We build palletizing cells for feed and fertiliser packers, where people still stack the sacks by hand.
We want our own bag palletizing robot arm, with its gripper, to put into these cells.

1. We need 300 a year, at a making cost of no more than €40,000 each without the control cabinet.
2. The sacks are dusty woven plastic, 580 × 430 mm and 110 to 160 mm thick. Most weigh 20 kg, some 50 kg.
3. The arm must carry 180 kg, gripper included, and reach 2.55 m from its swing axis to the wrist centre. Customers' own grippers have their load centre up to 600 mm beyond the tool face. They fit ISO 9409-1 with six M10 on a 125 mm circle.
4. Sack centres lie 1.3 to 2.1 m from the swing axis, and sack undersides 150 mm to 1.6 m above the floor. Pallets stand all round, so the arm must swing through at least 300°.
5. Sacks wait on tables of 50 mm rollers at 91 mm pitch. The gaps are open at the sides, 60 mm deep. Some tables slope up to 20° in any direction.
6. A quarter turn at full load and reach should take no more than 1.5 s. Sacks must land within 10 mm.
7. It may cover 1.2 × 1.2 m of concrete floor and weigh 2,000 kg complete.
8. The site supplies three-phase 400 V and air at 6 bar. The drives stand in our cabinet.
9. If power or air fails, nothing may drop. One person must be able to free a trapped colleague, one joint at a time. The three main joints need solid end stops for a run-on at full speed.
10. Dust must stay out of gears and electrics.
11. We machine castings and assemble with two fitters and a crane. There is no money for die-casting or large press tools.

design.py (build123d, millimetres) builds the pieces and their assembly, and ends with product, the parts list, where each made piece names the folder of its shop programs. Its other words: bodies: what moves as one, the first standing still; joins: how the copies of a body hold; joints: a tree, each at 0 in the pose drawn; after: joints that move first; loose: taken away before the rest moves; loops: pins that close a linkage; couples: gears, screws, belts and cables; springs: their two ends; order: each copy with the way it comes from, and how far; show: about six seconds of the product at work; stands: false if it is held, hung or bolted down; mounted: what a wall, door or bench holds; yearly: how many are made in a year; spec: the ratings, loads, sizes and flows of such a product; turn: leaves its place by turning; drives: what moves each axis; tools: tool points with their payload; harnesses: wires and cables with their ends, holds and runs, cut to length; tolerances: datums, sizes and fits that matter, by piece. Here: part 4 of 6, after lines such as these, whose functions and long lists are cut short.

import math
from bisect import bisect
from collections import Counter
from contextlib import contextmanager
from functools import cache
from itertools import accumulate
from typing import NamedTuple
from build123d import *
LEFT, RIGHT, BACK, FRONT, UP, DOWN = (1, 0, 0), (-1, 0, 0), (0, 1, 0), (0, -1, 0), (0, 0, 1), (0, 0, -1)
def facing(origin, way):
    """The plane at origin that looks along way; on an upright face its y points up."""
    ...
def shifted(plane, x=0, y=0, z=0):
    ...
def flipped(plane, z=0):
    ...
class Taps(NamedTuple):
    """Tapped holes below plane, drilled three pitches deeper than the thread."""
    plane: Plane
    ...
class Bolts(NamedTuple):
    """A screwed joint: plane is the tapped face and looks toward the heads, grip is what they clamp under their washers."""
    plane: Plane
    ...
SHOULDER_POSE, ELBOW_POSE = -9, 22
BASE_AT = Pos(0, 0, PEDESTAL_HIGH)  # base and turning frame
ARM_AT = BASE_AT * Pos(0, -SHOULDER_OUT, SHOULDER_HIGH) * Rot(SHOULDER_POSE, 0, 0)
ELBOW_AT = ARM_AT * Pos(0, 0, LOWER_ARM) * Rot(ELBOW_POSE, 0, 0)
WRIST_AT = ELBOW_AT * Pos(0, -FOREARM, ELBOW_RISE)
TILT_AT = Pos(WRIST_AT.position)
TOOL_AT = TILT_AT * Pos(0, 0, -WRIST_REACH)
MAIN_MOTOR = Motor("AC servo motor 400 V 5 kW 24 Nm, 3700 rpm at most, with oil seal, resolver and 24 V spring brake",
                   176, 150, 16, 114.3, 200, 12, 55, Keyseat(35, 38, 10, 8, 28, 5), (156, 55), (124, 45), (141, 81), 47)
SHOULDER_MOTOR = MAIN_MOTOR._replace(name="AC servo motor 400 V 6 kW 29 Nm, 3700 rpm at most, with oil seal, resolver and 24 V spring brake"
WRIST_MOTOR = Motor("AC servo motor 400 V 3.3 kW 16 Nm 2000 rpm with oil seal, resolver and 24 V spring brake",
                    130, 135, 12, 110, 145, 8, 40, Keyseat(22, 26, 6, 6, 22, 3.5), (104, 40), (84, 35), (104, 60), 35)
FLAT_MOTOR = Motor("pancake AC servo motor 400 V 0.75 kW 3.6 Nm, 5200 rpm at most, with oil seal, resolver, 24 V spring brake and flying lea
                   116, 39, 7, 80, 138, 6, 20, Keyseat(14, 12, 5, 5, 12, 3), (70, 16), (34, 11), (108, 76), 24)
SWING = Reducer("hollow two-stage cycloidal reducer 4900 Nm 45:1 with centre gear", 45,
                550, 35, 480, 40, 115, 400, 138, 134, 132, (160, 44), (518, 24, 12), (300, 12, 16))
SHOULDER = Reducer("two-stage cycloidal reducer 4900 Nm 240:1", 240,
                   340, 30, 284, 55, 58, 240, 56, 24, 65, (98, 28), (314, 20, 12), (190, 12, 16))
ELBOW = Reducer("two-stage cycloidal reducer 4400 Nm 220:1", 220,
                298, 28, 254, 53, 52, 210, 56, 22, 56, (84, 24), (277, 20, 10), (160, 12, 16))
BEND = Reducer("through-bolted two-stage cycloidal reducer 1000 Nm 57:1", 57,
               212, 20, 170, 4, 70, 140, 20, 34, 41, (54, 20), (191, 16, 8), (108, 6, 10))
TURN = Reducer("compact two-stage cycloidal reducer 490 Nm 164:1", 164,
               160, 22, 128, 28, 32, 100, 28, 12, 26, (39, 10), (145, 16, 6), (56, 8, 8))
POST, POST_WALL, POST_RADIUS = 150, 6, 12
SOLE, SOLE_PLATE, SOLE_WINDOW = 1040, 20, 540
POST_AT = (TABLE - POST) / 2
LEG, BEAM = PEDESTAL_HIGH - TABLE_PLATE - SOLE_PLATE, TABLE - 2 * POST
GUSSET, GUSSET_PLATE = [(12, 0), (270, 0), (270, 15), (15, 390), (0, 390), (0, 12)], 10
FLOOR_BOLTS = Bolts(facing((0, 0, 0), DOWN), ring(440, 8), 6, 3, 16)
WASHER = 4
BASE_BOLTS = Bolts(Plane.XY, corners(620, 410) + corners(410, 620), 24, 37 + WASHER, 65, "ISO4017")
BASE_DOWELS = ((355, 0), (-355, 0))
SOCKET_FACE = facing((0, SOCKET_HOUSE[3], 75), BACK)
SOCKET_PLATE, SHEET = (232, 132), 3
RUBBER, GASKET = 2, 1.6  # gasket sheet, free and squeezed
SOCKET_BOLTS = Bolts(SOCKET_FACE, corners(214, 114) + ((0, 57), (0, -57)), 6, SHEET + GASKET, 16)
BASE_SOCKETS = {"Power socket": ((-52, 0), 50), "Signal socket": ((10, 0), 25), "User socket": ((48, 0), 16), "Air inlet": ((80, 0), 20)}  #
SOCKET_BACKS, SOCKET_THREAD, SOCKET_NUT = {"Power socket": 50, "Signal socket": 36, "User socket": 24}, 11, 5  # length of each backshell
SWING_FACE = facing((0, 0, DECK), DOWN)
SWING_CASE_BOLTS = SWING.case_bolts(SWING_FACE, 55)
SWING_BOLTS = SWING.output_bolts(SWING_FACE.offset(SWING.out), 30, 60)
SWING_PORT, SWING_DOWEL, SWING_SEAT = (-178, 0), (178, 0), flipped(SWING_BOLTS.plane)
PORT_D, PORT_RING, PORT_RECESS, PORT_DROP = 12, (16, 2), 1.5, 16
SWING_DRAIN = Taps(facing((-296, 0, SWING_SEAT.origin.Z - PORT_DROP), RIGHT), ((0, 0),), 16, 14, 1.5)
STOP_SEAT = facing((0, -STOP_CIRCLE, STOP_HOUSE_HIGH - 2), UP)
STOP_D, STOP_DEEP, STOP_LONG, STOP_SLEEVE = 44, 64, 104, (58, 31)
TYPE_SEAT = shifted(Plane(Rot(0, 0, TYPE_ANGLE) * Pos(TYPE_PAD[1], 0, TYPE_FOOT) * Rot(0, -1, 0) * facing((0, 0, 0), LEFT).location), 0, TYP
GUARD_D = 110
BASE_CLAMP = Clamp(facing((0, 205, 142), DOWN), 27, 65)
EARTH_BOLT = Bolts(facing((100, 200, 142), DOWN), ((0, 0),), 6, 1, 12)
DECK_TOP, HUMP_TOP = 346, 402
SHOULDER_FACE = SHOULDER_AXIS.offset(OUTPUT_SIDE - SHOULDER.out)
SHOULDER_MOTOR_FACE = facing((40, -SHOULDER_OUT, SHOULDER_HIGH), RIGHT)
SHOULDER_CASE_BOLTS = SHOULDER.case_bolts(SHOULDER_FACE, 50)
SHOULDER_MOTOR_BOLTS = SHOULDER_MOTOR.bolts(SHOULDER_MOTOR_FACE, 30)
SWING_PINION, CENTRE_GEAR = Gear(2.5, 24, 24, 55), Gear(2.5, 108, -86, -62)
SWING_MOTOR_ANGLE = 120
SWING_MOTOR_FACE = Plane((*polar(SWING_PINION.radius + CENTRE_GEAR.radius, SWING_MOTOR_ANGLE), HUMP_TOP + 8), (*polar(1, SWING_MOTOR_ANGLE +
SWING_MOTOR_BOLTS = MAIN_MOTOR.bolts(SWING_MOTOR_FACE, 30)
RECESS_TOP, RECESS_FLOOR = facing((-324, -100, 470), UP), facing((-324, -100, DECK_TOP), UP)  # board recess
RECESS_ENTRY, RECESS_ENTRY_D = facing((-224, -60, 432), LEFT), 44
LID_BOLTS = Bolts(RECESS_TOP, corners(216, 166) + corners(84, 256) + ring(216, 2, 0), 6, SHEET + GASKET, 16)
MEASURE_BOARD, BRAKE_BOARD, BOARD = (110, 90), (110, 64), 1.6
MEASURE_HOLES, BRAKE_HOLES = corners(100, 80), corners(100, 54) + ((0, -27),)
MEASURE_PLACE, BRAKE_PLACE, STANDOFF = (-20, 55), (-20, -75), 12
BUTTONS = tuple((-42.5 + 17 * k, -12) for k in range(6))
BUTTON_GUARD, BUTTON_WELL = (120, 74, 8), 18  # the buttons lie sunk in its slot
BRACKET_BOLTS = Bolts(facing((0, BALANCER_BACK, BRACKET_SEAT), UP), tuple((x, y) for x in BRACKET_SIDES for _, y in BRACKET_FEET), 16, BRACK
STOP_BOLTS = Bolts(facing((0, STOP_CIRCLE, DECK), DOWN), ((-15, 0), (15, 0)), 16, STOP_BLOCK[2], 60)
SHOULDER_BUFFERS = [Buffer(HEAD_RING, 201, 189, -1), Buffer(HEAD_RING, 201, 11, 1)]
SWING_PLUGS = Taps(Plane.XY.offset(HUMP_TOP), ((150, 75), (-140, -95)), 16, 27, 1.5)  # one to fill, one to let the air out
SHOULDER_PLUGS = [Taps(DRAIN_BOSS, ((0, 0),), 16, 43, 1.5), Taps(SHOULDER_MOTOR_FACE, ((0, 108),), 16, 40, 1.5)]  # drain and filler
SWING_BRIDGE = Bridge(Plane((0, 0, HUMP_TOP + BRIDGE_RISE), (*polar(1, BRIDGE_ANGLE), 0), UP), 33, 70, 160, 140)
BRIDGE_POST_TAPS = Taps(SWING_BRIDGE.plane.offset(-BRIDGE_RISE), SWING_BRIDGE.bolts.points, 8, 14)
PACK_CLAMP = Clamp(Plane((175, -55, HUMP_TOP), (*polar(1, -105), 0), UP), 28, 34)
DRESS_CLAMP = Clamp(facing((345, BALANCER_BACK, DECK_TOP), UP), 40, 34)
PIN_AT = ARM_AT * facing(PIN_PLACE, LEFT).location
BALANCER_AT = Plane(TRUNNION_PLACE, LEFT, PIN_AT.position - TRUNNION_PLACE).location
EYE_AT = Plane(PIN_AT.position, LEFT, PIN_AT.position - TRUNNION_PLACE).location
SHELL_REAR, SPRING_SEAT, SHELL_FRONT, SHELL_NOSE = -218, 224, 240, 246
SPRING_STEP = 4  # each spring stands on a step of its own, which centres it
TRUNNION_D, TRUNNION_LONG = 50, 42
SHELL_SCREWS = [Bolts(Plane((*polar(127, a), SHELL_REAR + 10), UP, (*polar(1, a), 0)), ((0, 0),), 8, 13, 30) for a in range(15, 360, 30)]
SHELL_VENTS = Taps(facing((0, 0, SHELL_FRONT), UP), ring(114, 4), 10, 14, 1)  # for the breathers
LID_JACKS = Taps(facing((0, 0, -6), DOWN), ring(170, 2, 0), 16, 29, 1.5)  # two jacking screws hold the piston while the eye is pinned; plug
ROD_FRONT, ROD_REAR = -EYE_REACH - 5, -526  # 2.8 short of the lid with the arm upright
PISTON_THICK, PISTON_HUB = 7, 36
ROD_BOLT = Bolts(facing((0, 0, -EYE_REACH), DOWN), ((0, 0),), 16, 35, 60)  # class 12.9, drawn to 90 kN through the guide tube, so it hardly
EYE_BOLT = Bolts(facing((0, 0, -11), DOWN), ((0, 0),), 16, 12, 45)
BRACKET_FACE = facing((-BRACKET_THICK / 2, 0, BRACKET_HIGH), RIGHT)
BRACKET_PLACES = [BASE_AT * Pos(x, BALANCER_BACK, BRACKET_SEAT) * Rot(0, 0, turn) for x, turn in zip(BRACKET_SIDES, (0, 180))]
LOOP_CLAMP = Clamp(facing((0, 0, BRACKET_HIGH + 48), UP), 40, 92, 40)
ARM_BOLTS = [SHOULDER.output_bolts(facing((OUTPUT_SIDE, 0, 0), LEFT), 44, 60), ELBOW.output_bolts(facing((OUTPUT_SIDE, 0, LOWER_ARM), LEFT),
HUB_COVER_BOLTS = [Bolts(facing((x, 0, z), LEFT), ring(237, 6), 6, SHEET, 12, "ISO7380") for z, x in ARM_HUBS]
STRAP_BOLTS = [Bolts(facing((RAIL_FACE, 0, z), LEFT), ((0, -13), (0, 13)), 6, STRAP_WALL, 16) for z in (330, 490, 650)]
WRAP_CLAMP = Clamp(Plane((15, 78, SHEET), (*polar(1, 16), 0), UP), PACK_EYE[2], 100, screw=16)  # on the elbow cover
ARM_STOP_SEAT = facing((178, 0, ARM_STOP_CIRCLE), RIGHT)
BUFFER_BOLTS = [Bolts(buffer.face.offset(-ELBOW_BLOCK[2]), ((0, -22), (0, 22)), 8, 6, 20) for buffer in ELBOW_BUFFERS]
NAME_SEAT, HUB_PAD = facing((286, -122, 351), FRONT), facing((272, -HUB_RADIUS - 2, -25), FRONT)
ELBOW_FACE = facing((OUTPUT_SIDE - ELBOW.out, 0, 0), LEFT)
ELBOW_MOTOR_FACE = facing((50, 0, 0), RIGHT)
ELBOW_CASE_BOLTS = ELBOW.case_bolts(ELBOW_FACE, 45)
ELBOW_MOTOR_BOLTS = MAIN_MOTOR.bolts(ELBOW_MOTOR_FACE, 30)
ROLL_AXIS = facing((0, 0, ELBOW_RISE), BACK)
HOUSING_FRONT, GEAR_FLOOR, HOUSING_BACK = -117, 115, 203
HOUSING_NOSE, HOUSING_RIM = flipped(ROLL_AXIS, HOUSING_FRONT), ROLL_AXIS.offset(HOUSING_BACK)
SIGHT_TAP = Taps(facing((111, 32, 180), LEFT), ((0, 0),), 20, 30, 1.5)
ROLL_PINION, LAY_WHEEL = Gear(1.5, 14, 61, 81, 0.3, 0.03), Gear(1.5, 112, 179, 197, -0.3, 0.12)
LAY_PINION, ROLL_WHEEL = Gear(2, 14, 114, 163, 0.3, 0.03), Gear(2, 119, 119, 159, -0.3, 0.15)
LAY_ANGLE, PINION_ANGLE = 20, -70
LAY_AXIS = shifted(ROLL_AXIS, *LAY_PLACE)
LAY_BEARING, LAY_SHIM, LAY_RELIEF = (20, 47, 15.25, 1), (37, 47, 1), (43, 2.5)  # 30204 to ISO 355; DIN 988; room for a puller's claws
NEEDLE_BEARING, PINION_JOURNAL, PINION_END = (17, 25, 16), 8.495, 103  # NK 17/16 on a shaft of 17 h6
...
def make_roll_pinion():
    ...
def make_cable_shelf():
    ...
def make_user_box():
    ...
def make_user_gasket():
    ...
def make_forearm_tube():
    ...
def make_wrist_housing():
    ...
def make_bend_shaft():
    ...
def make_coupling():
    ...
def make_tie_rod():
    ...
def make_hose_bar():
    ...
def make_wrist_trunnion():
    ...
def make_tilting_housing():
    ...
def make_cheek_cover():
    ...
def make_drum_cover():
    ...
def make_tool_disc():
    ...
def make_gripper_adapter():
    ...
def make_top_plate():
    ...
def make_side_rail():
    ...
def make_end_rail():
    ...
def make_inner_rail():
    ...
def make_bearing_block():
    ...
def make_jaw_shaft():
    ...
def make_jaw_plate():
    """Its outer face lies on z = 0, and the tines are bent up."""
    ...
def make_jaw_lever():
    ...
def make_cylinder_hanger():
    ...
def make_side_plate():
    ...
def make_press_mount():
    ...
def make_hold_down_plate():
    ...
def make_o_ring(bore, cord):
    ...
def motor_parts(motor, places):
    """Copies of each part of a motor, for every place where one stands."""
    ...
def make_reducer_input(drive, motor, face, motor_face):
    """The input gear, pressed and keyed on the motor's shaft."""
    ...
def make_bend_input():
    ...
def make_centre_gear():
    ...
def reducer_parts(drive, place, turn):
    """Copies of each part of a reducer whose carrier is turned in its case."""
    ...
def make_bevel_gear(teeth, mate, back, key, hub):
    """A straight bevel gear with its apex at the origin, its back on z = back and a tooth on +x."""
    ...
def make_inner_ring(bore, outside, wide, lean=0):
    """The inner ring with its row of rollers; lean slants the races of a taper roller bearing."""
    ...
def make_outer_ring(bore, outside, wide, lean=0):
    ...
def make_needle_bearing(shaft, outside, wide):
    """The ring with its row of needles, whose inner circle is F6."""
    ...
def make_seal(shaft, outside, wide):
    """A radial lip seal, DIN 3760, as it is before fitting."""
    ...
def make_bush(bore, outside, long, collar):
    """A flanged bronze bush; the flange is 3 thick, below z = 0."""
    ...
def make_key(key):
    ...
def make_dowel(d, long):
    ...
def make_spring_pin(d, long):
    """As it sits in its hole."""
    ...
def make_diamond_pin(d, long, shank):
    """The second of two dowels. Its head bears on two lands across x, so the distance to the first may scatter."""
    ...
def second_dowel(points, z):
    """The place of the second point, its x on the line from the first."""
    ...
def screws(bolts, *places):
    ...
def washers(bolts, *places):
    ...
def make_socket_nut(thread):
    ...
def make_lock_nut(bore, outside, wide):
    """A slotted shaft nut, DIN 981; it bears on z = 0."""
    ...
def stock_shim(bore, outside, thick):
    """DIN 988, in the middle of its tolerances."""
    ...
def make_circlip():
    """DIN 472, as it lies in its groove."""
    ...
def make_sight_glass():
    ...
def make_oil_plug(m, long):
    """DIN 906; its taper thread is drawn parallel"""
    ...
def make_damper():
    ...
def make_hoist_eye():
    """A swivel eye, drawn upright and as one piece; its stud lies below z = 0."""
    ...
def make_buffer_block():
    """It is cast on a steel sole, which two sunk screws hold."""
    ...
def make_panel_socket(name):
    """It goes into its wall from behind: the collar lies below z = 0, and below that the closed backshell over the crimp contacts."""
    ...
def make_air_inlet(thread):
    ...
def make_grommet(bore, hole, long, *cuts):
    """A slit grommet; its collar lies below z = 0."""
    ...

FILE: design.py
def make_plug_boot():
    """A slit boot: it stands on motor 6 round its outlet, grips the leads and fills the hole in the cheek."""
    rim = 0.515 * LEAD_HOLE[2]
    return turned([(11, 0), (rim, 0), (rim, 42), (10, 42), (3, 38), (3, 30), (11, 24)])


def make_button_cap():
    """It snaps into the lid, whose outer face lies on z = 0; the pip stands 0.3 over the button."""
    return turned([(0, -1.6), (2, -1.6), (2, 0.5), (4.5, 0.5), (4.5, -SHEET - 2), (6, -SHEET - 2), (7.4, -SHEET), (6.9, -SHEET), (6.9, 0), (8, 0), (7.5, 1.5), (0, 1.5)])


def make_standoff(stud):
    with BuildPart() as standoff:
        pad(hexagon(5.5), 0, STANDOFF)
        spun(sleeve(0, 3, 4 * stud, STANDOFF), mode=Mode.SUBTRACT)
        if stud:
            spun(sleeve(0, 3, -6, 0))
    return standoff.part


def make_insert_nut(m, flats, high):
    with BuildPart() as nut:
        pad(hexagon(flats) - disc(m), 0, high)
        spun([(m / 2, high), (0.47 * flats, high), (0.4 * flats, high + 0.3 * m), (m / 2, high + 0.3 * m)])
    return nut.part


def make_stud(m, long):
    with BuildPart() as stud:
        spun([(0, -long), (0.4 * m, -long), (m / 2, m / 10 - long), (m / 2, 0), (0, 0)])
        pad(hexagon(m / 2), -0.4 * long, 0, mode=Mode.SUBTRACT)
    return stud.part


def make_clip(clip):
    across = facing((0, 0, 0), FRONT)
    with BuildPart() as holder:
        pad(outline([(-4.5, -4.5, 4), (clip.side, -4.5), (clip.side, 4.5), (-4.5, 4.5, 4)]), 0, clip.bolts.grip)
        pad(disc(clip.bore + 2.8, clip.side, clip.high), -4.5, 4.5, across)
        pad(disc(clip.bore, clip.side, clip.high), -4.5, 4.5, across, mode=Mode.SUBTRACT)
        machine(clip.bolts.clear(Plane.XY))
    return holder.part


def make_clamp(clamp):
    across = facing((0, 0, 0), FRONT)
    with BuildPart() as holder:
        pad(centred(20, 46, 4), 0, clamp.bolts.grip)
        pad(outline([(-10, 0), (10, 0), (clamp.side + 10, clamp.high), (clamp.side - 10, clamp.high)]), -10, 10, across)
        pad(disc(clamp.bore + 9, clamp.side, clamp.high), -11, 11, across)
        pad(disc(clamp.bore, clamp.side, clamp.high), -11, 11, across, mode=Mode.SUBTRACT)
        machine(clamp.bolts.clear(Plane.XY))
    return holder.part


# ================================================================ Bought: pneumatics, and the sack
def make_jaw_cylinder():
    """The rear eye lies at the origin and the rod leaves along z."""
    cap, bore = CYLINDER_CAP, JAW_BORE / 2
    with BuildPart() as barrel:
        spun([(0, 22), (cap, 22), (cap, 50), (bore + 1.5, 50), (bore + 1.5, 162), (cap, 162), (cap, 188), (18, 188), (18, 202), (10.05, 202), (10.05, 160), (bore, 160), (bore, 62), (0, 62)])
        pad(belt([(0, 0, 16), (0, 24, 17)]), -12.2, 12.2, Plane.YZ)
        pad(disc(CLEVIS_PIN), -13, 13, Plane.YZ, mode=Mode.SUBTRACT)
        pad(oblong(-4, 4, 132, 160, 2), bore + 1, bore + 9, Plane.YZ)
    return barrel.part


def make_jaw_rod():
    """Piston, rod and DIN 71752 clevis, drawn at the end of the stroke."""
    with BuildPart() as rod:
        spun(sleeve(0, JAW_BORE - 0.1, 62 + JAW_STROKE, 160))
        spun(sleeve(0, 20, 160, CYLINDER_SPAN - 64))
        pad(outline([(-16, CYLINDER_SPAN - 64), (16, CYLINDER_SPAN - 64), (16, CYLINDER_SPAN + 19, 10), (-16, CYLINDER_SPAN + 19, 10)]), -16, 16, Plane.YZ)
        pad(oblong(-17, 17, CYLINDER_SPAN - 32, CYLINDER_SPAN + 20), -LEVER_THICK / 2 - 0.3, LEVER_THICK / 2 + 0.3, Plane.YZ, mode=Mode.SUBTRACT)
        pad(disc(CLEVIS_PIN, 0, CYLINDER_SPAN), -16, 16, Plane.YZ, mode=Mode.SUBTRACT)
    return rod.part


def make_clevis_pin():
    return turned([(0, -20), (7, -20), (7.97, -19), (7.97, -17.4), (6, -17.4), (6, -16), (7.97, -16), (7.97, 16), (10.5, 16), (10.5, 19), (0, 19)])


def make_e_clip():
    return plate(disc(23) - disc(12) - oblong(0, 12, -5.1, 5.1), 1.3)


def make_shoulder_screw():
    """ISO 7379, 16 x 25, M12."""
    with BuildPart() as screw:
        spun([(0, -18), (6, -18), (6, 0), (7.97, 0), (7.97, 25), (12, 25), (12, 36), (0, 36)])
        pad(hexagon(8), 30, 36, mode=Mode.SUBTRACT)
    return screw.part


def press_taps():
    return Taps(Plane.XY, PRESS_BOLTS.points, PRESS_BOLTS.m, 14)


def make_press_cylinder():
    """Bore 32, hanging from its rear face."""
    with BuildPart() as barrel:
        pad(centred(PRESS_SIDE, PRESS_SIDE, 6), -PRESS_BODY, 0)
        pad(centred(26, 18, 3), 20, 30, facing((0, 0, -34), RIGHT))
        spun([(0, -34), (16, -34), (16, -50 - PRESS_STROKE), (6.05, -50 - PRESS_STROKE), (6.05, -PRESS_BODY), (0, -PRESS_BODY)], mode=Mode.SUBTRACT)
        machine(press_taps())
    return barrel.part


def press_rod_tap():
    return Taps(facing((0, 0, PAD_TOP - PRESS_TOP), DOWN), ((0, 0),), PAD_BOLTS.m, 15)


def make_press_rod():
    end, piston = PAD_TOP - PRESS_TOP, PRESS_SPARE - 34 - PRESS_STROKE
    return turned([(0, end), (6, end), (6, piston - 16), (15.95, piston - 16), (15.95, piston), (0, piston)], press_rod_tap())


def make_valve_block():
    across, along, high = VALVES
    with BuildPart() as valves:
        pad(centred(across, along, 3), 0, VALVE_BOLTS.grip)
        for x in VALVE_PORTS:
            pad(Pos(x, 0) * centred(24, along - 4, 2), VALVE_BOLTS.grip, high)
        machine(VALVE_BOLTS.clear(Plane.XY))
    return valves.part


def make_check_valve():
    return plate(centred(*CHECK_VALVE[:2], 3), CHECK_VALVE[2], CHECK_BOLTS.clear(Plane.XY))


def make_sensor_box():
    with BuildPart() as box:
        add(block(centred(*SENSOR_BOX[:2], 8), 0, SENSOR_BOX[2], taper=0))
        pad(centred(104, 24, 6), 0, SENSOR_BOLTS.grip)
        machine(SENSOR_BOLTS.clear(Plane.XY))
    return box.part


def make_rail_cap():
    with BuildPart() as cap:
        pad(centred(PROFILE_WIDE, PROFILE_HIGH, 2), 0, 3)
        for x, y in PROFILE_CORES:
            pad(disc(PROFILE_CORE, x, y), -8, 0)
    return cap.part


def make_sack():
    with BuildPart() as sack:
        add(body(SACK_ROWS, draft=0))
    return sack.part


# ================================================================ Places
def on(place, plane):
    return place * plane.location


def point(place, *local):
    return [round(v, 3) for v in (place * Pos(*local)).position]


def way(place, local=UP):
    return [round(v, 6) for v in (place * Pos(local)).position - place.position]


def mouths(place, *cuts):
    return [on(place, shifted(cut.plane, x, y)) for cut in cuts for x, y in cut.points]


def meshing(gear, turn, mate, toward):
    """How far mate, which stands toward that angle from gear, is turned to mesh with it."""
    return toward + 180 - (180 - (toward - turn) * gear.teeth) / mate.teeth


SWING_AT, SHOULDER_AT, ELBOW_DRIVE_AT = on(BASE_AT, SWING_FACE), on(BASE_AT, SHOULDER_FACE), on(ELBOW_AT, ELBOW_FACE)
BEND_AT, TURN_AT = on(WRIST_AT, BEND_FACE), on(TILT_AT, TURN_FACE)
ROLL_AT, COVER_AT, NOSE_AT = on(ELBOW_AT, ROLL_AXIS), on(ELBOW_AT, HOUSING_RIM), on(ELBOW_AT, HOUSING_NOSE)
LAY_TURN = meshing(ROLL_WHEEL, 0, LAY_PINION, LAY_ANGLE)
LAY_AT = on(ELBOW_AT, LAY_AXIS) * Rot(0, 0, LAY_TURN)
MOTORS_AT = [on(BASE_AT, flipped(SWING_MOTOR_FACE)), on(BASE_AT, flipped(SHOULDER_MOTOR_FACE)) * Rot(0, 0, 180), on(ELBOW_AT, flipped(ELBOW_MOTOR_FACE)) * Rot(0, 0, 90),
             on(COVER_AT, flipped(COVER_MOTOR_FACE)), on(WRIST_AT, flipped(BEND_MOTOR_FACE)), on(TILT_AT, flipped(TURN_MOTOR_FACE))]
PINION_AT, BEVEL_AT = on(WRIST_AT, WRIST_AXIS), on(WRIST_AT, BEND_AXIS) * Rot(0, 0, 180 / BEVEL_WHEEL)
SOCKETS_AT, LID_AT = on(BASE_AT, SOCKET_FACE.offset(GASKET)), on(BASE_AT, RECESS_TOP.offset(GASKET))
SOCKET_AT = {name: SOCKETS_AT * Pos(*place) for name, (place, _) in BASE_SOCKETS.items()}
MEASURE_AT, BRAKE_AT = on(BASE_AT, shifted(RECESS_FLOOR, *MEASURE_PLACE, STANDOFF)), LID_AT * Pos(*BRAKE_PLACE, -STANDOFF - BOARD)
SHELF_AT, USER_AT, SHELL_LID_AT = on(ELBOW_AT, SHELF_BOLTS.plane), on(ELBOW_AT, USER_FACE.offset(GASKET)), BALANCER_AT * Pos(0, 0, SHELL_REAR)
USER_SOCKETS_AT = [*[on(USER_AT, seat.offset(-USER_BOX_WALL)) for seat in USER_SOCKETS], SOCKET_AT["User socket"]]
GROMMETS_AT = [on(BASE_AT, RECESS_ENTRY), USER_AT * Pos(*USER_ENTRY, -USER_BOLTS.grip)]
HUB_COVERS_AT = [on(ARM_AT, bolts.plane) for bolts in HUB_COVER_BOLTS]
STOPS_AT = [on(BASE_AT, STOP_SEAT), on(ARM_AT, ARM_STOP_SEAT)]
FRAME_PLUGS_AT, HOUSING_PLUGS_AT = mouths(BASE_AT, SWING_PLUGS, *SHOULDER_PLUGS), mouths(ELBOW_AT, ELBOW_PLUGS, ROLL_PLUGS)
BEND_PLUGS_AT, TURN_PLUGS_AT = mouths(WRIST_AT, *BEND_PLUGS), mouths(TILT_AT, *TURN_PLUGS)
HOIST_AT = on(WRIST_AT, HOIST_TAP.plane)
SWING_BRIDGE_AT, ROLL_BRIDGE_AT = on(BASE_AT, SWING_BRIDGE.plane), on(COVER_AT, ROLL_BRIDGE.plane)
BOOT_AT = on(TILT_AT, facing((FLAT_MOTOR.side / 2, *LEAD_HOLE[:2]), LEFT))
SQUEEZED = Pos(0, 0, (GASKET - RUBBER) / 2)
LAY_BEARINGS_AT = [LAY_AT * Pos(0, 0, LAY_PINION.z0 - LAY_BEARING[2]), LAY_AT * Pos(0, 0, HOUSING_BACK + LAY_BEARING[2]) * Rot(180, 0, 0)]
TABLE_AT, SWING_SEAT_AT = Pos(0, 0, SOLE_PLATE + LEG), on(BASE_AT, SWING_SEAT)
SWING_GROMMET_AT = on(BASE_AT, flipped(SWING_BRIDGE.plane, SWING_BRIDGE.thick))
LEAD_CLIPS = [(on(WRIST_AT, TRUNNION_BOLTS.plane), TRUNNION_CLIP), (TILT_AT, CHEEK_CLIP)]
PLUG_PLATE_AT = on(COVER_AT, PLUG_PLATE_BOLTS.plane)
SHOULDER_DAMPERS_AT = [on(BASE_AT, buffer.face) for buffer in SHOULDER_BUFFERS]
SPRINGS_AT = [EYE_AT * Pos(0, 0, ROD_REAR + PISTON_THICK + k * SPRING_STEP) for k in range(3)]
PACK_CLAMPS, CONDUIT_CLAMPS = [[(BASE_AT, low), *[(SHELF_AT, high) for high in SHELF_CLAMPS if high.bore == low.bore]] for low in (PACK_CLAMP, DRESS_CLAMP)]
JAWS_AT, CYLINDERS_AT = [on(half, JAW_AXIS) for half in HALVES], [on(half, CYLINDER_AXIS) for half in HALVES]
CLEVISES_AT = [place * Pos(0, 0, CYLINDER_SPAN) * Rot(0, 90, 0) for place in CYLINDERS_AT]
PRESSES_AT = [on(half, PRESS_BOLTS.plane) for half in HALVES]
QUARTERS = [Rot(0, 0, turn) for turn in range(0, 360, 90)]
FRONT_BEARING, REAR_BEARING = (140, 190, 32, 1), (110, 150, 25, 1)  # 32928, 32922
EYE_BEARING, CHEEK_BEARING = (40, 80, 23), (60, 95, 18)  # 22208, 6012
MEASURE_BOLTS = Bolts(Plane.XY, MEASURE_HOLES, 3, BOARD, 6)
BRAKE_BOLTS = Bolts(facing((0, 0, BOARD), DOWN), tuple((x, -y) for x, y in BRAKE_HOLES), 3, BOARD, 6)
PANEL_BOLTS = Bolts(Plane.XY.offset(BOARD + STANDOFF), BRAKE_HOLES, 3, SHEET + BUTTON_GUARD[2], 16)

if __name__ == "__main__":
    main = motor_parts(MAIN_MOTOR, [(MOTORS_AT[0], SWING_MOTOR_ANGLE + 90 - meshing(CENTRE_GEAR, 0, SWING_PINION, SWING_MOTOR_ANGLE)), (MOTORS_AT[2], 0)])
    lift = motor_parts(SHOULDER_MOTOR, [(MOTORS_AT[1], 0)])
    roll_turn = -meshing(LAY_WHEEL, LAY_TURN, ROLL_PINION, PINION_ANGLE)
    wrist = motor_parts(WRIST_MOTOR, list(zip(MOTORS_AT[3:5], (roll_turn, 0))))
    flat = motor_parts(FLAT_MOTOR, [(MOTORS_AT[5], 0)])
    swing, turn = reducer_parts(SWING, SWING_AT, 0), reducer_parts(TURN, TURN_AT, 0)
    shoulder, elbow = reducer_parts(SHOULDER, SHOULDER_AT, SHOULDER_POSE), reducer_parts(ELBOW, ELBOW_DRIVE_AT, -ELBOW_POSE)
    bend = reducer_parts(BEND, on(TILT_AT, BEND_FACE), SHOULDER_POSE + ELBOW_POSE)
    each = lambda piece, places: [place * piece for place in places]

    assembly = Compound(children=[
        Pos() * make_sole_plate(),  # Sole plate-1
        *each(make_leg(), [quarter * Pos(POST_AT, POST_AT, SOLE_PLATE) for quarter in QUARTERS]),  # Leg
        *each(make_beam(), [quarter * Pos(POST_AT, BEAM / 2, SOLE_PLATE + LEG - POST / 2) * Rot(90, 0, 0) for quarter in QUARTERS]),  # Beam
        *each(make_gusset(), [on(quarter, facing((POST_AT + 40 + side * GUSSET_PLATE / 2, side * BEAM / 2, SOLE_PLATE), look)) for quarter in QUARTERS for side, look in ((1, RIGHT), (-1, LEFT))]),  # Gusset
        TABLE_AT * make_table_plate(),  # Table plate-1
        on(TABLE_AT, FLOOR_BOLTS.plane) * make_floor_plate(),  # Floor plate-1
        *screws(FLOOR_BOLTS, TABLE_AT),  # Floor screw
        BASE_AT * Pos(*BASE_DOWELS[0], -22) * make_dowel(16, 40),  # Base dowel-1
        BASE_AT * second_dowel(BASE_DOWELS, -22) * make_diamond_pin(16, 40, 22),  # Base diamond pin-1
        BASE_AT * make_base(),  # Base-1
        on(BASE_AT, TYPE_SEAT) * make_type_plate(),  # Type plate-1
        *each(turned(sleeve(25, 44, 0, WASHER)), [BASE_AT * Pos(x, y, BASE_BOLTS.grip - WASHER) for x, y in BASE_BOLTS.points]),  # Base washer
        *screws(BASE_BOLTS, BASE_AT),  # Base bolt
        BASE_AT * make_guard_tube(),  # Guard tube-1
        SWING_SEAT_AT * Pos(*SWING_DOWEL, -12) * make_dowel(10, 24),  # Swing dowel-1
        SWING_SEAT_AT * Pos(*SWING_PORT, -PORT_RECESS / 2) * make_o_ring(*PORT_RING),  # Drain O-ring-1
        *each(make_stop_pin(), STOPS_AT),  # Stop pin
        *each(turned(sleeve(STOP_D - 0.8, STOP_SLEEVE[0], STOP_LONG - 1 - STOP_SLEEVE[1], STOP_LONG - 1)), STOPS_AT[:1]),  # Stop sleeve
        on(BASE_AT, BASE_CLAMP.plane) * make_clamp(BASE_CLAMP),  # Trunk clamp-1
        *screws(BASE_CLAMP.bolts, BASE_AT),  # Clamp screw
        on(BASE_AT, EARTH_BOLT.plane) * turned(sleeve(6.4, 11, 0, EARTH_BOLT.grip)),  # Earth lock washer-1
        *screws(EARTH_BOLT, BASE_AT),  # Earth screw
        on(BASE_AT, SOCKET_FACE) * SQUEEZED * make_socket_gasket(),  # Socket gasket-1
        SOCKETS_AT * make_socket_plate(),  # Socket plate-1
        *screws(SOCKET_BOLTS, BASE_AT),  # Plate screw
        SOCKET_AT["Power socket"] * make_panel_socket("Power socket"),  # Power socket-1
        SOCKET_AT["Signal socket"] * make_panel_socket("Signal socket"),  # Signal socket-1

        SOCKET_AT["Air inlet"] * Pos(0, 0, SHEET) * make_air_inlet(20),  # Air inlet-1
        *each(make_panel_socket("User socket"), USER_SOCKETS_AT),  # User socket
        SOCKET_AT["Power socket"] * Pos(0, 0, SHEET) * make_socket_nut(50),  # Power socket nut-1
        SOCKET_AT["Signal socket"] * Pos(0, 0, SHEET) * make_socket_nut(25),  # Signal socket nut-1
        SOCKET_AT["Air inlet"] * Pos(0, 0, -SOCKET_NUT) * make_socket_nut(20),  # Air inlet nut-1
        *each(make_socket_nut(16), [place * Pos(0, 0, wall) for place, wall in zip(USER_SOCKETS_AT, (USER_BOX_WALL, USER_BOX_WALL, SHEET))]),  # User socket nut

        BASE_AT * make_turning_frame(),  # Turning frame-1
        swing["case"],  # Swing reducer case-1
        swing["carrier"],  # Swing reducer carrier-1
        swing["seal"],  # Swing reducer seal-1
        swing["O-ring"],  # Swing reducer O-ring-1
        *swing["bearing"],  # Swing reducer bearing
        *swing["disc"],  # Swing reducer disc
        *swing["crank"],  # Swing reducer crank
        SWING_AT * make_centre_gear(),  # Swing reducer input-1
        *screws(SWING_CASE_BOLTS, BASE_AT),  # Swing case screw
        *screws(SWING_BOLTS, BASE_AT),  # Flange screw
        on(BASE_AT, STOP_BOLTS.plane) * make_stop_block(),  # Stop block-1
        *screws(STOP_BOLTS, BASE_AT),  # Stop screw
        BASE_AT * Pos(0, 0, HUMP_TOP - 12) * make_seal(GUARD_D, 130, 8),  # Guard seal-1
        *main["case"],  # Main motor case
        *main["O-ring"],  # Main motor O-ring
        *main["seal"],  # Main motor seal
        *main["stator"],  # Main motor stator
        *main["rotor"],  # Main motor rotor
        *main["bearing"],  # Main motor bearing
        *main["brake"],  # Main motor brake
        *main["resolver"],  # Main motor resolver
        main["rotor"][0].location * make_swing_pinion(),  # Swing pinion-1
        *screws(SWING_MOTOR_BOLTS, BASE_AT),  # Main motor screw
        *each(make_oil_plug(16, 10), mouths(BASE_AT, SWING_DRAIN) + FRAME_PLUGS_AT + mouths(SHELL_LID_AT, LID_JACKS) + HOUSING_PLUGS_AT),  # Oil plug
        *each(make_damper(), SHOULDER_DAMPERS_AT),  # Damper
        *each(make_bridge_post(), mouths(BASE_AT, BRIDGE_POST_TAPS)),  # Bridge post
        BASE_AT * Pos(0, 0, HUMP_TOP) * make_riser_tube(),  # Riser tube-1
        SWING_BRIDGE_AT * Pos(0, 0, -GASKET) * SQUEEZED * make_riser_gasket(),  # Riser gasket-1
        SWING_BRIDGE_AT * make_swing_bridge(),  # Swing bridge-1
        SWING_GROMMET_AT * make_grommet(SWING_BRIDGE.bore, SWING_BRIDGE.hole, 20),  # Swing grommet-1
        *screws(SWING_BRIDGE.bolts, BASE_AT),  # Bridge screw
        *each(make_clamp(PACK_CLAMP), [on(place, clamp.plane) for place, clamp in PACK_CLAMPS]),  # Pack clamp
        *[screw for place, clamp in PACK_CLAMPS for screw in screws(clamp.bolts, place)],  # Pack clamp screw
        *each(make_clamp(DRESS_CLAMP), [on(place, clamp.plane) for place, clamp in CONDUIT_CLAMPS]),  # Conduit clamp
        *[screw for place, clamp in CONDUIT_CLAMPS for screw in screws(clamp.bolts, place)],  # Conduit clamp screw
        GROMMETS_AT[0] * make_grommet(21, RECESS_ENTRY_D, 18),  # Recess grommet-1
        *each(make_standoff(True), [MEASURE_AT * Pos(x, y, -STANDOFF) for x, y in MEASURE_HOLES]),  # Board post
        MEASURE_AT * make_measurement_board(),  # Measurement board-1
        *screws(MEASURE_BOLTS, MEASURE_AT),  # Board screw
        on(BASE_AT, RECESS_TOP) * SQUEEZED * make_recess_gasket(),  # Recess gasket-1
        LID_AT * make_recess_lid(),  # Recess lid-1
        *each(make_button_cap(), [LID_AT * Pos(*BRAKE_PLACE, SHEET) * Pos(x, y) for x, y in BUTTONS]),  # Button cap
        LID_AT * Pos(*BRAKE_PLACE, SHEET) * make_button_guard(),  # Button guard-1
        *each(make_standoff(False), [BRAKE_AT * Pos(x, y, BOARD) for x, y in BRAKE_HOLES]),  # Board spacer
        *screws(PANEL_BOLTS, BRAKE_AT),  # Spacer screw
        BRAKE_AT * make_brake_board(),  # Brake board-1
        *screws(BRAKE_BOLTS, BRAKE_AT),  # Board screw
        *screws(LID_BOLTS, BASE_AT),  # Lid screw

        shoulder["case"],  # Shoulder reducer case-1
        shoulder["carrier"],  # Shoulder reducer carrier-1
        shoulder["seal"],  # Shoulder reducer seal-1
        shoulder["O-ring"],  # Shoulder reducer O-ring-1
        *shoulder["bearing"],  # Shoulder reducer bearing
        *shoulder["disc"],  # Shoulder reducer disc
        *shoulder["crank"],  # Shoulder reducer crank
        *lift["case"],  # Shoulder motor case
        *lift["O-ring"],  # Shoulder motor O-ring
        *lift["seal"],  # Shoulder motor seal
        *lift["stator"],  # Shoulder motor stator
        *lift["rotor"],  # Shoulder motor rotor
        *lift["bearing"],  # Shoulder motor bearing
        *lift["brake"],  # Shoulder motor brake
        *lift["resolver"],  # Shoulder motor resolver
        MOTORS_AT[1] * make_reducer_input(SHOULDER, SHOULDER_MOTOR, SHOULDER_FACE, SHOULDER_MOTOR_FACE),  # Shoulder reducer input-1
        *screws(SHOULDER_CASE_BOLTS, BASE_AT),  # Shoulder case screw
        *screws(SHOULDER_MOTOR_BOLTS, BASE_AT),  # Main motor screw
        ARM_AT * make_lower_arm(),  # Lower arm-1
        on(ARM_AT, NAME_SEAT) * make_name_plate(),  # Name plate-1
        *each(make_buffer_block(), [on(ARM_AT, bolts.plane) for bolts in BUFFER_BOLTS]),  # Elbow buffer
        *[screw for bolts in BUFFER_BOLTS for screw in screws(bolts, ARM_AT)],  # Buffer screw
        *screws(ARM_BOLTS[0], ARM_AT),  # Shoulder flange screw
        *screws(ARM_BOLTS[1], ARM_AT),  # Flange screw
        HUB_COVERS_AT[0] * make_shoulder_cover(),  # Shoulder cover-1
        HUB_COVERS_AT[1] * make_elbow_cover(),  # Elbow cover-1
        on(HUB_COVERS_AT[1], WRAP_CLAMP.plane) * make_clamp(WRAP_CLAMP),  # Wrap clamp-1
        *screws(WRAP_CLAMP.bolts, HUB_COVERS_AT[1]),  # Wrap clamp screw
        *each(make_insert_nut(5, 8, 4.7), [on(HUB_COVERS_AT[1], shifted(flipped(WRAP_CLAMP.plane, -SHEET), *p)) for p in WRAP_CLAMP.bolts.points]),  # Wrap clamp nut
        *[screw for bolts in HUB_COVER_BOLTS for screw in screws(bolts, ARM_AT)],  # Hub cover screw
        *each(make_cable_strap(), [on(ARM_AT, bolts.plane) for bolts in STRAP_BOLTS]),  # Cable strap
        *[screw for bolts in STRAP_BOLTS for screw in screws(bolts, ARM_AT)],  # Strap screw

        BALANCER_AT * make_balancer_shell(),  # Balancer shell-1
        *each(make_oil_plug(SHELL_VENTS.m, 8), mouths(BALANCER_AT, SHELL_VENTS)),  # Breather
        BALANCER_AT * Pos(0, 0, SHELL_NOSE) * make_guide_ring(),  # Guide ring-1
        SPRINGS_AT[0] * make_outer_spring(),  # Outer spring-1
        SPRINGS_AT[1] * make_middle_spring(),  # Middle spring-1
        SPRINGS_AT[2] * make_inner_spring(),  # Inner spring-1
        EYE_AT * make_piston_rod(),  # Piston rod-1
        EYE_AT * Pos(0, 0, ROD_REAR) * make_piston(),  # Piston-1
        EYE_AT * make_rod_nose(),  # Rod nose-1
        SHELL_LID_AT * make_balancer_lid(),  # Balancer lid-1
        SHELL_LID_AT * make_guide_tube(),  # Guide tube-1
        SHELL_LID_AT * make_guide_bush(),  # Guide bush-1
        *[screw for bolts in SHELL_SCREWS for screw in screws(bolts, BALANCER_AT)],  # Shell screw
        EYE_AT * make_balancer_eye(),  # Balancer eye-1
        *screws(ROD_BOLT, EYE_AT),  # Rod screw
        PIN_AT * Pos(0, 0, -11.5) * make_outer_ring(*EYE_BEARING),  # Eye bearing outer ring-1
        PIN_AT * Pos(0, 0, -11.5) * make_inner_ring(*EYE_BEARING),  # Eye bearing inner ring-1
        PIN_AT * make_eye_ring(),  # Eye ring-1
        *each(make_seal(50, 68, 8), [PIN_AT * Rot(flip, 0, 0) * Pos(0, 0, 13.5) for flip in (0, 180)]),  # Eye seal
        PIN_AT * make_eye_shaft(),  # Eye shaft-1
        PIN_AT * make_eye_washer(),  # Eye washer-1
        *screws(EYE_BOLT, PIN_AT),  # Eye screw
        *each(make_balancer_bracket(), BRACKET_PLACES),  # Balancer bracket
        *each(make_bush(TRUNNION_D, 58, 38, 76), [on(place, flipped(BRACKET_FACE)) for place in BRACKET_PLACES]),  # Trunnion bush
        *screws(BRACKET_BOLTS, BASE_AT),  # Bracket screw
        on(BRACKET_PLACES[0], LOOP_CLAMP.plane) * make_clamp(LOOP_CLAMP),  # Loop clamp-1
        *screws(LOOP_CLAMP.bolts, BRACKET_PLACES[0]),  # Clamp screw

        ELBOW_AT * make_arm_housing(),  # Arm housing-1
        on(ELBOW_AT, SIGHT_TAP.plane) * make_sight_glass(),  # Sight glass-1
        elbow["case"],  # Elbow reducer case-1
        elbow["carrier"],  # Elbow reducer carrier-1
        elbow["seal"],  # Elbow reducer seal-1
        elbow["O-ring"],  # Elbow reducer O-ring-1
        *elbow["bearing"],  # Elbow reducer bearing
        *elbow["disc"],  # Elbow reducer disc
        *elbow["crank"],  # Elbow reducer crank
        MOTORS_AT[2] * make_reducer_input(ELBOW, MAIN_MOTOR, ELBOW_FACE, ELBOW_MOTOR_FACE),  # Elbow reducer input-1
        *screws(ELBOW_CASE_BOLTS, ELBOW_AT),  # Elbow case screw
        *screws(ELBOW_MOTOR_BOLTS, ELBOW_AT),  # Main motor screw
        NOSE_AT * Pos(0, 0, -49) * make_outer_ring(*FRONT_BEARING),  # Front bearing outer ring-1
        NOSE_AT * Pos(0, 0, -49) * make_inner_ring(*FRONT_BEARING),  # Front bearing inner ring-1
        NOSE_AT * Pos(0, 0, -14) * make_seal(160, 190, 13),  # Front seal-1
        ROLL_AT * make_roll_spindle(),  # Roll spindle-1
        ROLL_AT * Pos(0, 0, 90) * make_outer_ring(*REAR_BEARING),  # Rear bearing outer ring-1
        ROLL_AT * Pos(0, 0, 90) * make_inner_ring(*REAR_BEARING),  # Rear bearing inner ring-1
        ROLL_AT * make_key(SPINDLE_KEY),  # Spindle key-1
        ROLL_AT * Pos(0, 0, GEAR_FLOOR) * make_spindle_shim(),  # Spindle shim-1
        ROLL_AT * make_roll_wheel(),  # Roll wheel-1
        ROLL_AT * Pos(0, 0, ROLL_WHEEL.z1) * make_lock_nut(90, 120, 16),  # Lock nut-1
        LAY_AT * make_layshaft(),  # Layshaft-1
        LAY_AT * make_key(LAY_KEY),  # Layshaft key-1
        LAY_AT * make_lay_wheel(),  # Lay wheel-1
        on(ELBOW_AT, LEDGE_TOP.offset(-NEEDLE_SEAT.depth)) * make_needle_bearing(*NEEDLE_BEARING),  # Needle bearing-1
        LAY_BEARINGS_AT[1] * Pos(0, 0, -LAY_SHIM[2]) * stock_shim(*LAY_SHIM),  # Layshaft shim-1
        *each(make_outer_ring(*LAY_BEARING), LAY_BEARINGS_AT),  # Layshaft bearing outer ring
        *each(make_inner_ring(*LAY_BEARING), LAY_BEARINGS_AT),  # Layshaft bearing inner ring
        COVER_AT * Pos(*COVER_DOWELS[0], -12) * make_dowel(8, 24),  # Cover dowel-1
        COVER_AT * second_dowel(COVER_DOWELS, -12) * make_diamond_pin(8, 24, 12),  # Cover diamond pin-1
        COVER_AT * make_gear_cover(),  # Gear cover-1
        *screws(COVER_BOLTS, ELBOW_AT),  # Gear cover screw
        COVER_AT * Pos(0, 0, COVER_SEAL - 11) * make_seal(70, 90, 7),  # Rear seal-1
        *wrist["case"],  # Wrist motor case
        *wrist["O-ring"],  # Wrist motor O-ring
        *wrist["seal"],  # Wrist motor seal
        *wrist["stator"],  # Wrist motor stator
        *wrist["rotor"],  # Wrist motor rotor
        *wrist["bearing"],  # Wrist motor bearing
        *wrist["brake"],  # Wrist motor brake
        *wrist["resolver"],  # Wrist motor resolver
        MOTORS_AT[3] * Rot(0, 0, roll_turn) * make_roll_pinion(),  # Roll pinion-1
        *screws(ROLL_MOTOR_BOLTS, COVER_AT),  # Roll motor screw
        ROLL_BRIDGE_AT * make_roll_bridge(),  # Roll bridge-1
        ROLL_BRIDGE_AT * make_grommet(ROLL_BRIDGE.bore, ROLL_BRIDGE.hole, 20, ROLL_LEAD_HOLE),  # Roll grommet-1
        *screws(ROLL_BRIDGE.bolts, COVER_AT),  # Bridge screw
        PLUG_PLATE_AT * make_plug_plate(),  # Plug plate-1
        *screws(PLUG_PLATE_BOLTS, COVER_AT),  # Plug plate screw
        SHELF_AT * make_cable_shelf(),  # Cable shelf-1
        *screws(SHELF_BOLTS, ELBOW_AT),  # Shelf screw
        on(ELBOW_AT, CREST_CLAMP.plane) * make_clamp(CREST_CLAMP),  # Crest clamp-1
        *screws(CREST_CLAMP.bolts, ELBOW_AT),  # Clamp screw
        GROMMETS_AT[1] * make_grommet(8, USER_ENTRY_D, 18),  # User grommet-1
        on(ELBOW_AT, USER_FACE) * SQUEEZED * make_user_gasket(),  # User gasket-1
        USER_AT * make_user_box(),  # User box-1
        *each(make_stud(USER_BOLTS.m, USER_STUD), [place * Pos(0, 0, USER_BOLTS.grip - USER_BOLTS.length + USER_STUD) for place in mouths(USER_AT, USER_BOLTS)]),  # User box stud
        *each(make_insert_nut(USER_BOLTS.m, 10, 5.2), [place * Pos(0, 0, USER_BOLTS.grip) for place in mouths(USER_AT, USER_BOLTS)]),  # User box nut

        ROLL_AT * make_forearm_tube(),  # Forearm tube-1
        *screws(TUBE_BOLTS, ROLL_AT),  # Forearm screw
        WRIST_AT * make_wrist_housing(),  # Wrist housing-1
        *screws(WRIST_BOLTS, ROLL_AT),  # Wrist screw
        *screws(NECK_BOLTS, WRIST_AT),  # Neck screw
        PINION_AT * make_bend_shaft(),  # Bend shaft-1
        PINION_AT * make_key(SHAFT_KEY),  # Coupling key-1
        PINION_AT * make_key(PINION_KEY),  # Pinion key-1
        *each(make_outer_ring(*PINION_BEARING), [PINION_AT * Pos(0, 0, z) for z in PINION_BEARINGS[::-1]]),  # Pinion bearing outer ring
        *each(make_inner_ring(*PINION_BEARING), [PINION_AT * Pos(0, 0, z) for z in PINION_BEARINGS[::-1]]),  # Pinion bearing inner ring
        on(WRIST_AT, PINION_GROOVE) * make_lock_nut(*PINION_NUT),  # Pinion nut-1
        on(WRIST_AT, PINION_GROOVE) * make_circlip(),  # Pinion circlip-1
        PINION_AT * Pos(0, 0, PINION_BACK) * stock_shim(*PINION_SHIM),  # Pinion shim-1
        PINION_AT * make_bevel_gear(BEVEL_PINION, BEVEL_WHEEL, PINION_BACK, PINION_KEY, 28),  # Bevel pinion-1
        PINION_AT * turned(sleeve(0, 47.4, -38.5, -32)),  # Nose cap-1
        PINION_AT * make_coupling(),  # Coupling-1
        *screws(BEND_MOTOR_BOLTS, WRIST_AT),  # Bend motor screw
        on(WRIST_AT, TIE_ROD_SEAT) * make_tie_rod(),  # Tie rod-1
        HOIST_AT * make_hoist_eye(),  # Hoist eye-1
        TILT_AT * make_tilting_housing(),  # Tilting housing-1
        *each(make_oil_plug(10, 8), BEND_PLUGS_AT + TURN_PLUGS_AT),  # Wrist oil plug
        *flat["case"],  # Flat motor case
        *flat["O-ring"],  # Flat motor O-ring
        *flat["seal"],  # Flat motor seal
        *flat["stator"],  # Flat motor stator
        *flat["rotor"],  # Flat motor rotor
        *flat["bearing"],  # Flat motor bearing
        *flat["brake"],  # Flat motor brake
        *flat["resolver"],  # Flat motor resolver
        *screws(TURN_MOTOR_BOLTS, TILT_AT),  # Turn motor screw
        turn["case"],  # Turn reducer case-1
        turn["carrier"],  # Turn reducer carrier-1
        turn["seal"],  # Turn reducer seal-1
        turn["O-ring"],  # Turn reducer O-ring-1
        *turn["bearing"],  # Turn reducer bearing
        *turn["disc"],  # Turn reducer disc
        *turn["crank"],  # Turn reducer crank
        MOTORS_AT[5] * make_reducer_input(TURN, FLAT_MOTOR, TURN_FACE, TURN_MOTOR_FACE),  # Turn reducer input-1
        *screws(TURN_CASE_BOLTS, TILT_AT),  # Turn case screw
        TOOL_AT * make_tool_disc(),  # Tool disc-1
        *each(make_spring_pin(10, 20), [TOOL_AT * Pos(x, y, 9) for x, y in DISC_DOWELS]),  # Disc dowel
        *screws(DISC_BOLTS, TOOL_AT),  # Disc screw
        bend["case"],  # Bend reducer case-1
        bend["carrier"],  # Bend reducer carrier-1
        bend["seal"],  # Bend reducer seal-1
        bend["O-ring"],  # Bend reducer O-ring-1
        *bend["bearing"],  # Bend reducer bearing
        *bend["disc"],  # Bend reducer disc
        *bend["crank"],  # Bend reducer crank
        BEND_AT * Rot(0, 0, 180 / BEVEL_WHEEL) * make_bend_input(),  # Bend reducer input-1
        BEND_AT * Rot(0, 0, 180 / BEVEL_WHEEL) * make_key(WHEEL_KEY),  # Wheel key-1
        BEVEL_AT * Rot(180, 0, 0) * make_bevel_gear(BEVEL_WHEEL, BEVEL_PINION, WHEEL_BACK, WHEEL_KEY, 36),  # Bevel wheel-1
        BEVEL_AT * Rot(180, 0, 0) * Pos(0, 0, WHEEL_BACK) * stock_shim(*WHEEL_SHIM),  # Wheel shim-1
        *each(make_spring_pin(10, 24), [place * Pos(0, 0, -12) for place in mouths(WRIST_AT, BEND_DOWELS)]),  # Bend dowel
        *screws(BEND_BOLTS, WRIST_AT),  # Bend carrier screw
        on(TILT_AT, flipped(BEND_FACE)) * make_drum_cover(),  # Drum cover-1
        *screws(DRUM_BOLTS, TILT_AT),  # Drum screw
        on(TILT_AT, flipped(BEND_AXIS, CHEEK_FLOOR)) * make_outer_ring(*CHEEK_BEARING),  # Cheek bearing outer ring-1
        on(TILT_AT, flipped(BEND_AXIS, CHEEK_FLOOR)) * make_inner_ring(*CHEEK_BEARING),  # Cheek bearing inner ring-1
        on(WRIST_AT, TRUNNION_BOLTS.plane) * make_wrist_trunnion(),  # Wrist trunnion-1
        *screws(TRUNNION_BOLTS, WRIST_AT),  # Trunnion screw
        BOOT_AT * make_plug_boot(),  # Plug boot-1
        *each(make_clip(CHEEK_CLIP), [on(place, clip.plane) for place, clip in LEAD_CLIPS]),  # Lead clip
        *[screw for place, clip in LEAD_CLIPS for screw in screws(clip.bolts, place)],  # Lead clip screw
        on(TILT_AT, CHEEK_FACE) * make_cheek_cover(),  # Cheek cover-1
        *screws(CHEEK_BOLTS, TILT_AT),  # Cheek screw
        *each(make_hose_bar(), [on(WRIST_AT, bolts.plane) for bolts in HOSE_BAR_BOLTS]),  # Hose bar
        *[screw for bolts in HOSE_BAR_BOLTS for screw in screws(bolts, WRIST_AT)],  # Hose bar screw

        TOOL_AT * Pos(*TOOL_DOWEL[0], -14) * make_dowel(10, 24),  # Tool dowel-1
        TOOL_AT * make_gripper_adapter(),  # Gripper adapter-1
        *each(make_dowel(10, 24), [TOOL_AT * Pos(x, y, -ADAPTER_LONG - 12) for x, y in ADAPTER_DOWELS]),  # Adapter dowel
        *screws(TOOL_BOLTS, TOOL_AT),  # Tool screw
        TOOL_AT * Pos(0, 0, FRAME_TOP) * make_top_plate(),  # Top plate-1
        *screws(ADAPTER_BOLTS, TOOL_AT),  # Adapter screw
        *each(make_side_rail(), [on(half, facing((SIDE_RAIL_AT, 0, FRAME_MIDDLE), BACK)) for half in HALVES]),  # Side rail
        *each(make_end_rail(), [on(half, facing((0, END_RAIL_AT, FRAME_MIDDLE), LEFT)) for half in HALVES]),  # End rail
        *each(make_inner_rail(), [on(half, facing((0, INNER_RAIL_AT, FRAME_MIDDLE), LEFT)) for half in HALVES]),  # Inner rail
        *each(make_rail_cap(), [on(half, facing((SIDE_RAIL_AT, 0, FRAME_MIDDLE), look).offset(SIDE_RAIL / 2)) for half in HALVES for look in (BACK, FRONT)]),  # Rail cap
        *washers(TOP_BOLTS, TOOL_AT),  # Top plate washer
        *screws(TOP_BOLTS, TOOL_AT),  # Top plate screw
        *washers(CORNER_BOLTS, *HALVES),  # Corner washer
        *screws(CORNER_BOLTS, *HALVES),  # Corner screw
        *each(make_side_plate(), [on(half, SIDE_FACE) for half in HALVES]),  # Side plate
        *washers(SIDE_BOLTS, *HALVES),  # Side plate washer
        *screws(SIDE_BOLTS, *HALVES),  # Side plate screw
        *each(make_check_valve(), [on(half, CHECK_BOLTS.plane) for half in HALVES]),  # Check valve
        *screws(CHECK_BOLTS, *HALVES),  # Valve screw
        *each(make_cylinder_hanger(), [on(half, HANGER_FACE) for half in HALVES]),  # Cylinder hanger

        *washers(HANGER_BOLTS, *HALVES),  # Hanger washer
        *screws(HANGER_BOLTS, *HALVES),  # Hanger screw
        *each(make_jaw_shaft(), JAWS_AT),  # Jaw shaft
        *each(make_bearing_block(), [jaw * Pos(0, 0, y - BLOCK_THICK / 2) for jaw in JAWS_AT for y in BLOCK_PLACES]),  # Bearing block
        *each(make_bush(*JAW_BUSH), [jaw * Pos(0, 0, y) * Rot(180 * (y < 0), 0, 0) * Pos(0, 0, -BLOCK_THICK / 2) for jaw in JAWS_AT for y in BLOCK_PLACES]),  # Jaw bush
        *washers(BLOCK_BOLTS, *HALVES),  # Block washer
        *screws(BLOCK_BOLTS, *HALVES),  # Block screw
        *each(make_jaw_plate(), [on(jaw, JAW_FLAT.plane) * Pos(0, 0, JAW_PLATE) * Rot(0, 180, 0) for jaw in JAWS_AT]),  # Jaw plate
        *screws(JAW_BOLTS, *JAWS_AT),  # Jaw screw
        *each(make_jaw_lever(), [jaw * Pos(0, 0, LEVER_AT) for jaw in JAWS_AT]),  # Jaw lever
        *each(turned(sleeve(6.4, 18, 0, 1.6)), [jaw * Pos(0, 0, LEVER_AT + LEVER_THICK) for jaw in JAWS_AT]),  # Lever washer
        *screws(LEVER_BOLT, *JAWS_AT),  # Lever screw
        *each(make_jaw_cylinder(), CYLINDERS_AT),  # Jaw cylinder
        *each(make_jaw_rod(), CYLINDERS_AT),  # Jaw rod
        *each(make_shoulder_screw(), [on(half, shifted(HANGER_FACE, *HANGER_PIN, HANGER_THICK)) for half in HALVES]),  # Cylinder pivot
        *each(make_clevis_pin(), CLEVISES_AT),  # Clevis pin
        *each(make_e_clip(), [place * Pos(0, 0, -17.35) for place in CLEVISES_AT]),  # Clevis clip
        *each(make_press_mount(), PRESSES_AT),  # Press mount
        *each(make_press_cylinder(), PRESSES_AT),  # Press cylinder
        *each(make_press_rod(), PRESSES_AT),  # Press rod
        *screws(PRESS_BOLTS, *HALVES),  # Press screw
        *washers(MOUNT_BOLTS, *HALVES),  # Mount washer
        *screws(MOUNT_BOLTS, *HALVES),  # Mount screw
        TOOL_AT * Pos(0, 0, PAD_TOP - PAD[2]) * make_hold_down_plate(),  # Hold down plate-1
        *screws(PAD_BOLTS, TOOL_AT),  # Hold down screw
        on(TOOL_AT, TOOL_CLAMP.plane) * make_clamp(TOOL_CLAMP),  # Cable clamp-1
        *screws(TOOL_CLAMP.bolts, TOOL_AT),  # Clamp screw
        on(TOOL_AT, VALVE_BOLTS.plane) * make_valve_block(),  # Valve block-1
        *screws(VALVE_BOLTS, TOOL_AT),  # Valve screw
        on(TOOL_AT, SENSOR_BOLTS.plane) * make_sensor_box(),  # Sensor box-1
        *screws(SENSOR_BOLTS, TOOL_AT),  # Sensor box screw
        TOOL_AT * Pos(0, 0, SACK_UNDER) * Rot(0, 0, 90) * make_sack(),  # Sack-1
    ])


# ================================================================ Pieces
ORANGE, CREAM = "#e0661e paint", "#d5d2c4 paint"
IRON, STEEL, SHEET_STEEL, ALUMINIUM = "ductile iron", "mild steel S235", "steel DC01", "aluminium 6061-T6"
MADE = [
    (STEEL, CREAM, "Sole plate, Leg, Beam, Gusset, Table plate"),
    (IRON, ORANGE, "Base, Turning frame, Lower arm, Arm housing, Roll spindle, Forearm tube, Wrist housing, Tilting housing, Balancer shell, Balancer bracket, Balancer eye"),
    ("aluminium A356", ORANGE, "Gear cover"),
    ("cast iron", ORANGE, "User box"),
    (SHEET_STEEL, ORANGE, "Socket plate, Recess lid, Shoulder cover, Elbow cover"),
    (STEEL, ORANGE, "Balancer lid, Stop block"),
    (STEEL, "zinc steel", "Cable shelf, Tie rod, Swing bridge, Roll bridge, Bridge post, Plug plate"),
    (ALUMINIUM, ORANGE, "Cheek cover, Drum cover"),
    ("structural steel S355", "blackened steel", "Guide tube, Piston"),
    ("steel C45", "chrome", "Piston rod"),
    ("alloy steel 42CrMo4", ORANGE, "Stop pin"),
    ("steel C45", "blackened steel", "Eye ring, Eye washer, Coupling, Guard tube"),
    (STEEL, "black paint", "Riser tube"),
    ("steel C45", "steel", "Spindle shim"),
    ("alloy steel 42CrMo4", "blackened steel", "Rod nose, Eye shaft, Bend shaft, Wrist trunnion, Tool disc"),
    ("case-hardening steel 16MnCr5", "steel", "Swing pinion, Roll pinion, Layshaft, Lay wheel, Roll wheel"),
    ("spring steel", "black paint", "Outer spring, Middle spring, Inner spring"),
    ("phosphor bronze", "bronze", "Guide bush, Guide ring"),
    ("rubber NBR", "black rubber", "Socket gasket, Recess gasket, User gasket"),
    ("PA6-GF30", "black plastic", "Cable strap"),
    ("FR4", "green plastic", "Measurement board, Brake board"),
    ("aluminium 6063-T6", "aluminium", "Side rail, End rail, Inner rail"),
    (ALUMINIUM, "aluminium", "Hose bar, Gripper adapter, Top plate, Side plate, Cylinder hanger, Bearing block, Press mount, Button guard"),
    ("aluminium 5052-H32", "aluminium", "Name plate, Type plate"),
    (ALUMINIUM, "#4a6285 paint", "Hold down plate"),
    ("stainless steel 304", "stainless steel", "Jaw shaft, Jaw plate, Jaw lever"),
    (SHEET_STEEL, CREAM, "Floor plate"),
    ("rubber NBR", "black rubber", "Riser gasket"),
]
pieces = {name: {"folder": name.lower().replace(" ", "_"), "material": material, "finish": finish} for material, finish, names in MADE for name in names.split(", ")}


def thread(male, d, pitch, z0, z1):
    return {"male": male, "d": d, "pitch": pitch, "from": [0, 0, z0], "to": [0, 0, z1]}


def threads(taps):
    return [{**thread(False, taps.m, taps.pitch, 0, 0), "from": point(taps.plane.location, x, y, 0), "to": point(taps.plane.location, x, y, -taps.depth)} for x, y in taps.points]


def buy(name, what, finish="steel", material="steel", **more):
    pieces[name] = {"bought": what, "finish": finish, "material": material, **more}


ROD_THREADS = [thread(True, 56, 2, ROD_REAR, ROD_REAR + 31), thread(False, 48, 2, ROD_FRONT, ROD_FRONT - 33)]
NOSE_THREAD, PISTON_THREAD = thread(True, 48, 2, -117, -94), thread(False, 56, 2, 0, PISTON_HUB)
TIE_THREAD, POST_THREAD = thread(True, 8, 1.25, -14, -3), thread(True, 8, 1.25, -12, -3)
SPINDLE_THREAD, PINION_THREAD = thread(True, 90, 2, 178, 163), thread(True, PINION_NUT[0], 1, 45, 53)
